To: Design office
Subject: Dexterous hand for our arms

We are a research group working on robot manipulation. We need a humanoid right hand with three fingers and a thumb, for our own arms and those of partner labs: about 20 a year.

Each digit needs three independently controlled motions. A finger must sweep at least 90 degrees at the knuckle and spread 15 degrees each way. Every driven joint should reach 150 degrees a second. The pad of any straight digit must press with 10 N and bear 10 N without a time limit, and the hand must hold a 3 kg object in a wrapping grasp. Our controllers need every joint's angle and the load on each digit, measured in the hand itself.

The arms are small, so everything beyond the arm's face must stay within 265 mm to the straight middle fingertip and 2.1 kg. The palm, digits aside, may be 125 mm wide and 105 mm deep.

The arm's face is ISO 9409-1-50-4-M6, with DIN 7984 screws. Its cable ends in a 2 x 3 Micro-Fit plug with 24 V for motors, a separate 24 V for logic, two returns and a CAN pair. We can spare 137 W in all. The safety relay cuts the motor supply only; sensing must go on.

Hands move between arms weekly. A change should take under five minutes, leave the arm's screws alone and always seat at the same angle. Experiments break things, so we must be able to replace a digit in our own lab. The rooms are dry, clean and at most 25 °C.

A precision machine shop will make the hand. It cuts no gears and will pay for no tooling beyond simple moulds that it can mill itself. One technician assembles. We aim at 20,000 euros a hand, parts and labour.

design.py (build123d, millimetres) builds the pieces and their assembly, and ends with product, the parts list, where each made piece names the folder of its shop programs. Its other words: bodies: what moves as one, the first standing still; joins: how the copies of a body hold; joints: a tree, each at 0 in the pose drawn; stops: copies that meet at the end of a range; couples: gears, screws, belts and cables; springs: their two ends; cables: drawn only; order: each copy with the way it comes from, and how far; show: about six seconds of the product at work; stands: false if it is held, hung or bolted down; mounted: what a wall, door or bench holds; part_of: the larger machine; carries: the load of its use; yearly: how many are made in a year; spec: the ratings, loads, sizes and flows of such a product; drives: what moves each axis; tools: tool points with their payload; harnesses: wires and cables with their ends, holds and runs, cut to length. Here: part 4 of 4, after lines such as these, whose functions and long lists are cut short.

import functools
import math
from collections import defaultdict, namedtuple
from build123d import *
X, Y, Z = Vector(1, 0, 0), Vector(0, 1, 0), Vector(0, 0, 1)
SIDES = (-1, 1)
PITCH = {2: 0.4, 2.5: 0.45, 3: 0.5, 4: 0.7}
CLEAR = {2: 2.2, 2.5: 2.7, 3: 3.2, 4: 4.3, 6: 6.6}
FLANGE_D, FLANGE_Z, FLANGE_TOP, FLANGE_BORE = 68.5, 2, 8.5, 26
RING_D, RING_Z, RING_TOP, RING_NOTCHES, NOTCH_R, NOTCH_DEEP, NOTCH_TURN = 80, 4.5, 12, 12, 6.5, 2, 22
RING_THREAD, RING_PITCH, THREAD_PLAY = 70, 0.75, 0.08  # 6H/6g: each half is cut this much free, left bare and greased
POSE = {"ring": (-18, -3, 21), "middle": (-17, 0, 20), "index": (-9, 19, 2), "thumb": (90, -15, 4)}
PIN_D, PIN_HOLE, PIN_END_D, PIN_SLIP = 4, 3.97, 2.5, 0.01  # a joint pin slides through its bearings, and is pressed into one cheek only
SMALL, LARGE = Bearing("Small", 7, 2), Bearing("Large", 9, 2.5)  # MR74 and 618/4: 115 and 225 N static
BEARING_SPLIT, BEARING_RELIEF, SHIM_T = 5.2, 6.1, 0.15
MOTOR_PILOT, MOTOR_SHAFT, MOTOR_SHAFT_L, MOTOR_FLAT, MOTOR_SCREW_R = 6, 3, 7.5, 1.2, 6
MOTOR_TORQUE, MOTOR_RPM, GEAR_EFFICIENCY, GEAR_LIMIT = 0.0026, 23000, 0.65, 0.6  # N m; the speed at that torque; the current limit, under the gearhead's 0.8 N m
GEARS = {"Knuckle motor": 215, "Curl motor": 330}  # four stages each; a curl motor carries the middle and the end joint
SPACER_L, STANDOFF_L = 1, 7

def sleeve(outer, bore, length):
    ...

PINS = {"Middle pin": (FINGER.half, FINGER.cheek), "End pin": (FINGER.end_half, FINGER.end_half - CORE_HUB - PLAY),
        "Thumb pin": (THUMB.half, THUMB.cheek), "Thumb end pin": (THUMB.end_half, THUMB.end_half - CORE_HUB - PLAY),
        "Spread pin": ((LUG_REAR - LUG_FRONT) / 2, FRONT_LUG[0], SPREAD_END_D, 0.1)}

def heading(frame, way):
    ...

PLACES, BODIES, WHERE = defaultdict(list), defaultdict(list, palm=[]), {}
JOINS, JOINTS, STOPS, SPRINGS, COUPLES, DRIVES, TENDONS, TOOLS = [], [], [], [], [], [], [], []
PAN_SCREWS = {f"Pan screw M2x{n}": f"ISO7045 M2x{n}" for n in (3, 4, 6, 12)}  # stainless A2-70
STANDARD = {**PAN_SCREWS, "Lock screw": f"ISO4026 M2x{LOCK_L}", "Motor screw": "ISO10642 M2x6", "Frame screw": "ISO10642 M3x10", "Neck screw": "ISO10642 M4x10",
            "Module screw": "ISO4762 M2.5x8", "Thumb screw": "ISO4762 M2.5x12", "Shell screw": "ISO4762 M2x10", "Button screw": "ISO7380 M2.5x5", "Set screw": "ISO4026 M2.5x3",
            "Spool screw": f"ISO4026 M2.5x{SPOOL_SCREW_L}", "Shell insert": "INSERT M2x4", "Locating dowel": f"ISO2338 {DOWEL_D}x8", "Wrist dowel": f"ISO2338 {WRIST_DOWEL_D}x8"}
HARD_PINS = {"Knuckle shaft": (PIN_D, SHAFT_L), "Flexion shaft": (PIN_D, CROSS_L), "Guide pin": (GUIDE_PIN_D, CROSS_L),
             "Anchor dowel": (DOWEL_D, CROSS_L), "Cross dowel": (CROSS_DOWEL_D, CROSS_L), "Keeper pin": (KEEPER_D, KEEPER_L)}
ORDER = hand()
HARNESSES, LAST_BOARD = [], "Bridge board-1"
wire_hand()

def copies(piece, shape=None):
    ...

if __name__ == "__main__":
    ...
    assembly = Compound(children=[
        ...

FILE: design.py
        *copies("Bearing shim", sleeve(BEARING_SPLIT, PIN_D + 0.1, SHIM_T)),  # Bearing shim
        *copies("Board spacer", sleeve(4, CLEAR[2], SPACER_L)),  # Board spacer
        *copies("Bridge standoff", sleeve(4, CLEAR[2], STANDOFF_L)),  # Bridge standoff
        *copies("Pan screw M2x3"),  # Pan screw M2x3
        *copies("Pan screw M2x4"),  # Pan screw M2x4
        *copies("Pan screw M2x6"),  # Pan screw M2x6
        *copies("Pan screw M2x12"),  # Pan screw M2x12
        *copies("Motor screw"),  # Motor screw
        *copies("Frame screw"),  # Frame screw
        *copies("Neck screw"),  # Neck screw
        *copies("Module screw"),  # Module screw
        *copies("Thumb screw"),  # Thumb screw
        *copies("Shell screw"),  # Shell screw
        *copies("Button screw"),  # Button screw
        *copies("Set screw"),  # Set screw
        *copies("Spool screw"),  # Spool screw
        *copies("Lock screw"),  # Lock screw
        *copies("Shell insert"),  # Shell insert
        *copies("Locating dowel"),  # Locating dowel
        *copies("Wrist dowel"),  # Wrist dowel
        *copies("Anchor dowel"),  # Anchor dowel
        *copies("Knuckle shaft"),  # Knuckle shaft
        *copies("Flexion shaft"),  # Flexion shaft
        *copies("Guide pin"),  # Guide pin
        *copies("Cross dowel"),  # Cross dowel
        *copies("Keeper pin"),  # Keeper pin
    ])

BLUE, LINK_BLUE, BLACK, GREY_RUBBER = "#24407a paint", "#28457f anodised", "#17181a anodised", "#45484c plastic"
MADE = [("aluminium 7075-T6", BLACK, ["Arm flange", "Coupling ring", "Motor plate", "Drum cover", "Left cheek", "Right cheek", "Thumb plate", "Thumb fork", "Base plate", "Palm frame"]),
        ("aluminium 7075-T6", "aluminium", ["Wrist neck"]),
        ("aluminium 7075-T6", LINK_BLUE, ["Knuckle link", "Proximal link", "Middle link", "Distal core", "Thumb knuckle", "Thumb proximal", "Thumb middle", "Thumb core", "Coupling idler", "Pivot cap"]),
        ("aluminium 5052-H32", "aluminium", ["Board carrier", "Pad plate"]),
        ("PA12", BLUE, ["Palm shell", "Back shell"]),
        ("rubber NBR", "#25272a plastic", ["Palm pad"]),
        ("rubber NBR", GREY_RUBBER, ["Proximal pad", "Middle pad", "Thumb proximal pad", "Thumb middle pad"]),  # 80 Shore A, as they bridge the links' channels
        ("silicone", GREY_RUBBER, ["Tip cap", "Thumb tip cap"]),
        ("resin", "black plastic", ["Wire clip", "Wrist grommet"]),
        ("silicone", "#9aa7b5 plastic", ["Thermal pad"]),
        ("stainless spring steel 301", "stainless steel", ["Right spring", "Left spring"]),
        ("stainless steel 303", "stainless steel", ["Drum", "Tension spool", "Sprung spool", "Tension peg"]),
        ("stainless steel 420", "stainless steel", ["Anchor pin", "Hub pin", "Idler stud", *PINS]),
        ("phosphor bronze", "nickel", ["Knuckle pulley", "Swing pulley", "Joint idler", "Guide idler", "Thumb idler"]),
        ("phosphor bronze", "bronze", ["Pivot bush"]),
        ("FR4", "green plastic", ["Drive board", "Power board", "Bridge board", "Knuckle board", "Proximal board", "Middle board"])]
PIECES = {
    **{name: {"folder": name.lower().replace(" ", "_"), "material": material, "finish": finish} for material, finish, names in MADE for name in names},
    **{name: {"bought": standard} for name, standard in STANDARD.items()},
    **{name: {"bought": STANDARD[name], "material": "stainless steel 304", "finish": "stainless steel"} for name in (*PAN_SCREWS, "Shell screw", "Button screw")},
    **{name: {"bought": f"hardened dowel pin {d} m6 x {length}, steel, ISO 8734", "material": "bearing steel 100Cr6", "finish": "steel"} for name, (d, length) in HARD_PINS.items()},
    "Tip magnet": {"bought": "ring magnet 6 x 4.6 x 4, NdFeB, magnetised across", "material": "steel", "finish": "nickel", "grams": 0.35},
    "Disc magnet": {"bought": "disc magnet 4 x 3, NdFeB", "material": "steel", "finish": "nickel", "grams": 0.29},
    "Ring magnet": {"bought": "ring magnet 6 x 4.1 x 2, NdFeB, magnetised across", "material": "steel", "finish": "nickel", "grams": 0.23},
    "Joint magnet": {"bought": "push-on ring magnet 7 x 4 x 2, NdFeB moulded in PA12, magnetised across", "material": "PA12", "finish": "dark grey plastic", "grams": 0.25},
    "Bearing shim": {"bought": f"inner ring shim 4.1 x 5.2 x {SHIM_T}, stainless", "material": "stainless steel 304", "finish": "stainless steel"},
    "Tendon liner": {"bought": "polished ceramic guide bush 0.7 x 2.5 x 5, with trumpet mouths R3.5", "material": "ceramic", "finish": "white plastic", "grams": 0.08},
    "Fan": {"bought": "axial fan 25 x 25 x 6, 3.3 V 0.5 W, 1.4 l/s, with leads", "material": "PBT-GF30", "finish": "black plastic", "grams": 5},
    "Warning plate": {"bought": "self-adhesive aluminium plate 60 x 24 x 0.5, yellow, printed: Held objects can fall - keep clear", "material": "aluminium 5052-H32", "finish": "#e0b020 anodised"},
    "Pad bush": {"bought": "spacer bush 2.1 x 2.8 x 0.8, stainless", "material": "stainless steel 304", "finish": "stainless steel"},
    "Wire grommet": {"bought": "silicone grommet sleeve 1.4 x 3, cut to 2.5", "material": "silicone", "finish": "black rubber"},
    "Strain gauge": {"bought": "foil strain gauge, full bridge, 1 kOhm", "material": "polyimide", "finish": "#c98a2b plastic", "grams": 0.01},
    "Wrist socket": {"bought": "Micro-Fit 2x3 cable socket with crimped leads, 7 A a pin on AWG20", "material": "PA6", "finish": "black plastic", "grams": 2},
    "Board spacer": {"bought": "round spacer M2 x 1, bore 2.2, outside 4, nylon", "material": "PA6", "finish": "white plastic"},
    "Bridge standoff": {"bought": "round spacer M2 x 7, bore 2.2, outside 4, nylon", "material": "PA6", "finish": "white plastic"},
}
for name, gears in GEARS.items():
    unit = {"bought": f"brushless planetary gear motor 16 mm, 24 V 11 W, {gears}:1, {MOTOR_TORQUE * gears * GEAR_EFFICIENCY:.2f} N m, reinforced gearhead for 0.8 N m, with Hall sensors and winding thermistor", "material": "steel"}
    PIECES[name] = {**unit, "finish": "blackened steel", "grams": 63,
                    "threads": [{"male": False, "d": 2, "pitch": PITCH[2], "from": [s * MOTOR_SCREW_R, 0, 0], "to": [s * MOTOR_SCREW_R, 0, -4.5]} for s in SIDES]}
    PIECES[f"{name} shaft"] = {**unit, "finish": "steel", "grams": 1}
for size, code, grams in ((SMALL, "MR74", (0.15, 0.08)), (LARGE, "618/4", (0.5, 0.15))):
    for ring, mass in zip(("outer", "inner"), grams):
        PIECES[f"{size.name} bearing {ring} ring"] = {"bought": f"ball bearing {code}, {PIN_D} x {size.d} x {size.w}, open, greased, play MC5",
                                                      "material": "bearing steel 100Cr6", "finish": "steel", "grams": mass}
for name, male in (("Arm flange", True), ("Coupling ring", False)):
    PIECES[name]["threads"] = [{"male": male, "d": RING_THREAD, "pitch": RING_PITCH, "from": [0, 0, RING_Z], "to": [0, 0, FLANGE_TOP]}]


def grasp(seconds, **digits):
    axes = {name: ("swing", "flexion", "middle joint") if name == "thumb" else ("flexion", "spread", "middle joint") for name in digits}
    return {"move": {f"{name} {axis}": angle - posed for name, angles in digits.items() for axis, angle, posed in zip(axes[name], angles, POSE[name])}, "seconds": seconds}


product = {
    "name": "SmartHand, a tendon-driven robot hand with three fingers and a thumb",
    "yearly": 20,
    "pieces": PIECES,
    "bodies": BODIES,
    "joins": JOINS,
    "joints": JOINTS,
    "stops": STOPS,
    "springs": SPRINGS,
    "couples": COUPLES,
    "drives": DRIVES,
    "tools": TOOLS,
    "harnesses": HARNESSES,
    # Motor rail: 24 V from the arm's safety relay, at most 5.5 A, with the drive boards' limits 5 % off; wrist pins 1 and 2. The power board has a 6.3 A fuse for it, and one of 2 A for each digit's two contacts.
    # The arm's stop button cuts it once the arm stands (stop category 1); the gearheads' friction is then all that holds a grasp.
    # Logic rail: 24 V, 0.2 A, wrist pins 3 and 4, behind a 0.5 A fuse; it stays on during a stop. Each drive board makes its own 3.3 V of it, and the power board the bridge board's.
    # Each gear motor, its Hall sensors and its winding's thermistor: one bridge of its digit's drive board, by its own nine leads. There are no brakes.
    # The fan: 3.3 V, 0.15 A, from a socket of the bridge board; it runs with the logic.
    # The drive boards limit each motor's current to its gearhead's torque, which puts 150 N on a tendon, and their own intake to 1.3 A.
    # Heat: a motor loses up to 4.7 W at its rating, and the boards 4 W. Once a grasp stands, the drives hold each motor at the torque that 10 N on a straight digit asks: 30 W in all twelve motors.
    # With the frame at 60 C the shell sheds 20 W, and the fan's 0.7 l/s through the slots 21 W: enough for that grasp without end, or for all twelve at their rating 60 % of the time.
    # Each motor is cut back from 100 C in its own winding, and each drive board from 70 C.
    # Each drive board: one outlet of the power board, by a seven-wire bus cable; the bridge board by one of six.
    # Each digit's four angle sensors and three gauge bridges: its drive board's sensor bus, by four wires from board to board.
    "cables": TENDONS,  # pre-stretched PBO (Zylon) braid in a black, lightproof PTFE coat, 550 N, which doesn't creep; knots and turns on spools and pegs aren't drawn
    "order": ORDER,
    "show": [grasp(1, ring=(-20, -18, 0), middle=(-20, 0, 0), index=(-20, 20, 0), thumb=(45, -10, 0)),  # open wide
             grasp(1.4, ring=(55, -2, 60), middle=(55, 0, 60), index=(35, 2, 45), thumb=(96, 20, 35)),  # wrap round a ball
             grasp(1, ring=(-5, -8, 15), middle=(0, -2, 15), index=(15, 4, 20), thumb=(85, 5, 15)),
             grasp(1.2, ring=(-5, -8, 15), middle=(0, -2, 15), index=(53, 0, 41), thumb=(89, 26, 20)),  # pinch
             grasp(1.4, **POSE)],
    "carries": [{"on": ["Palm pad-1"], "newtons": 30, "way": [0, 1, 0]}],
    "stands": False,
    "mounted": ["Arm flange-1"],
    "part_of": "robot arm",
    "spec": {"grams": 1750,
             "volts": 24, "watts": 137, "mates": [["Arm flange-1", "PCD 50"]],
             "loads": [{"on": tool["on"], "newtons": 10, "way": heading(WHERE[tool["on"]], Y), "at": tool["at"]} for tool in TOOLS]},
}
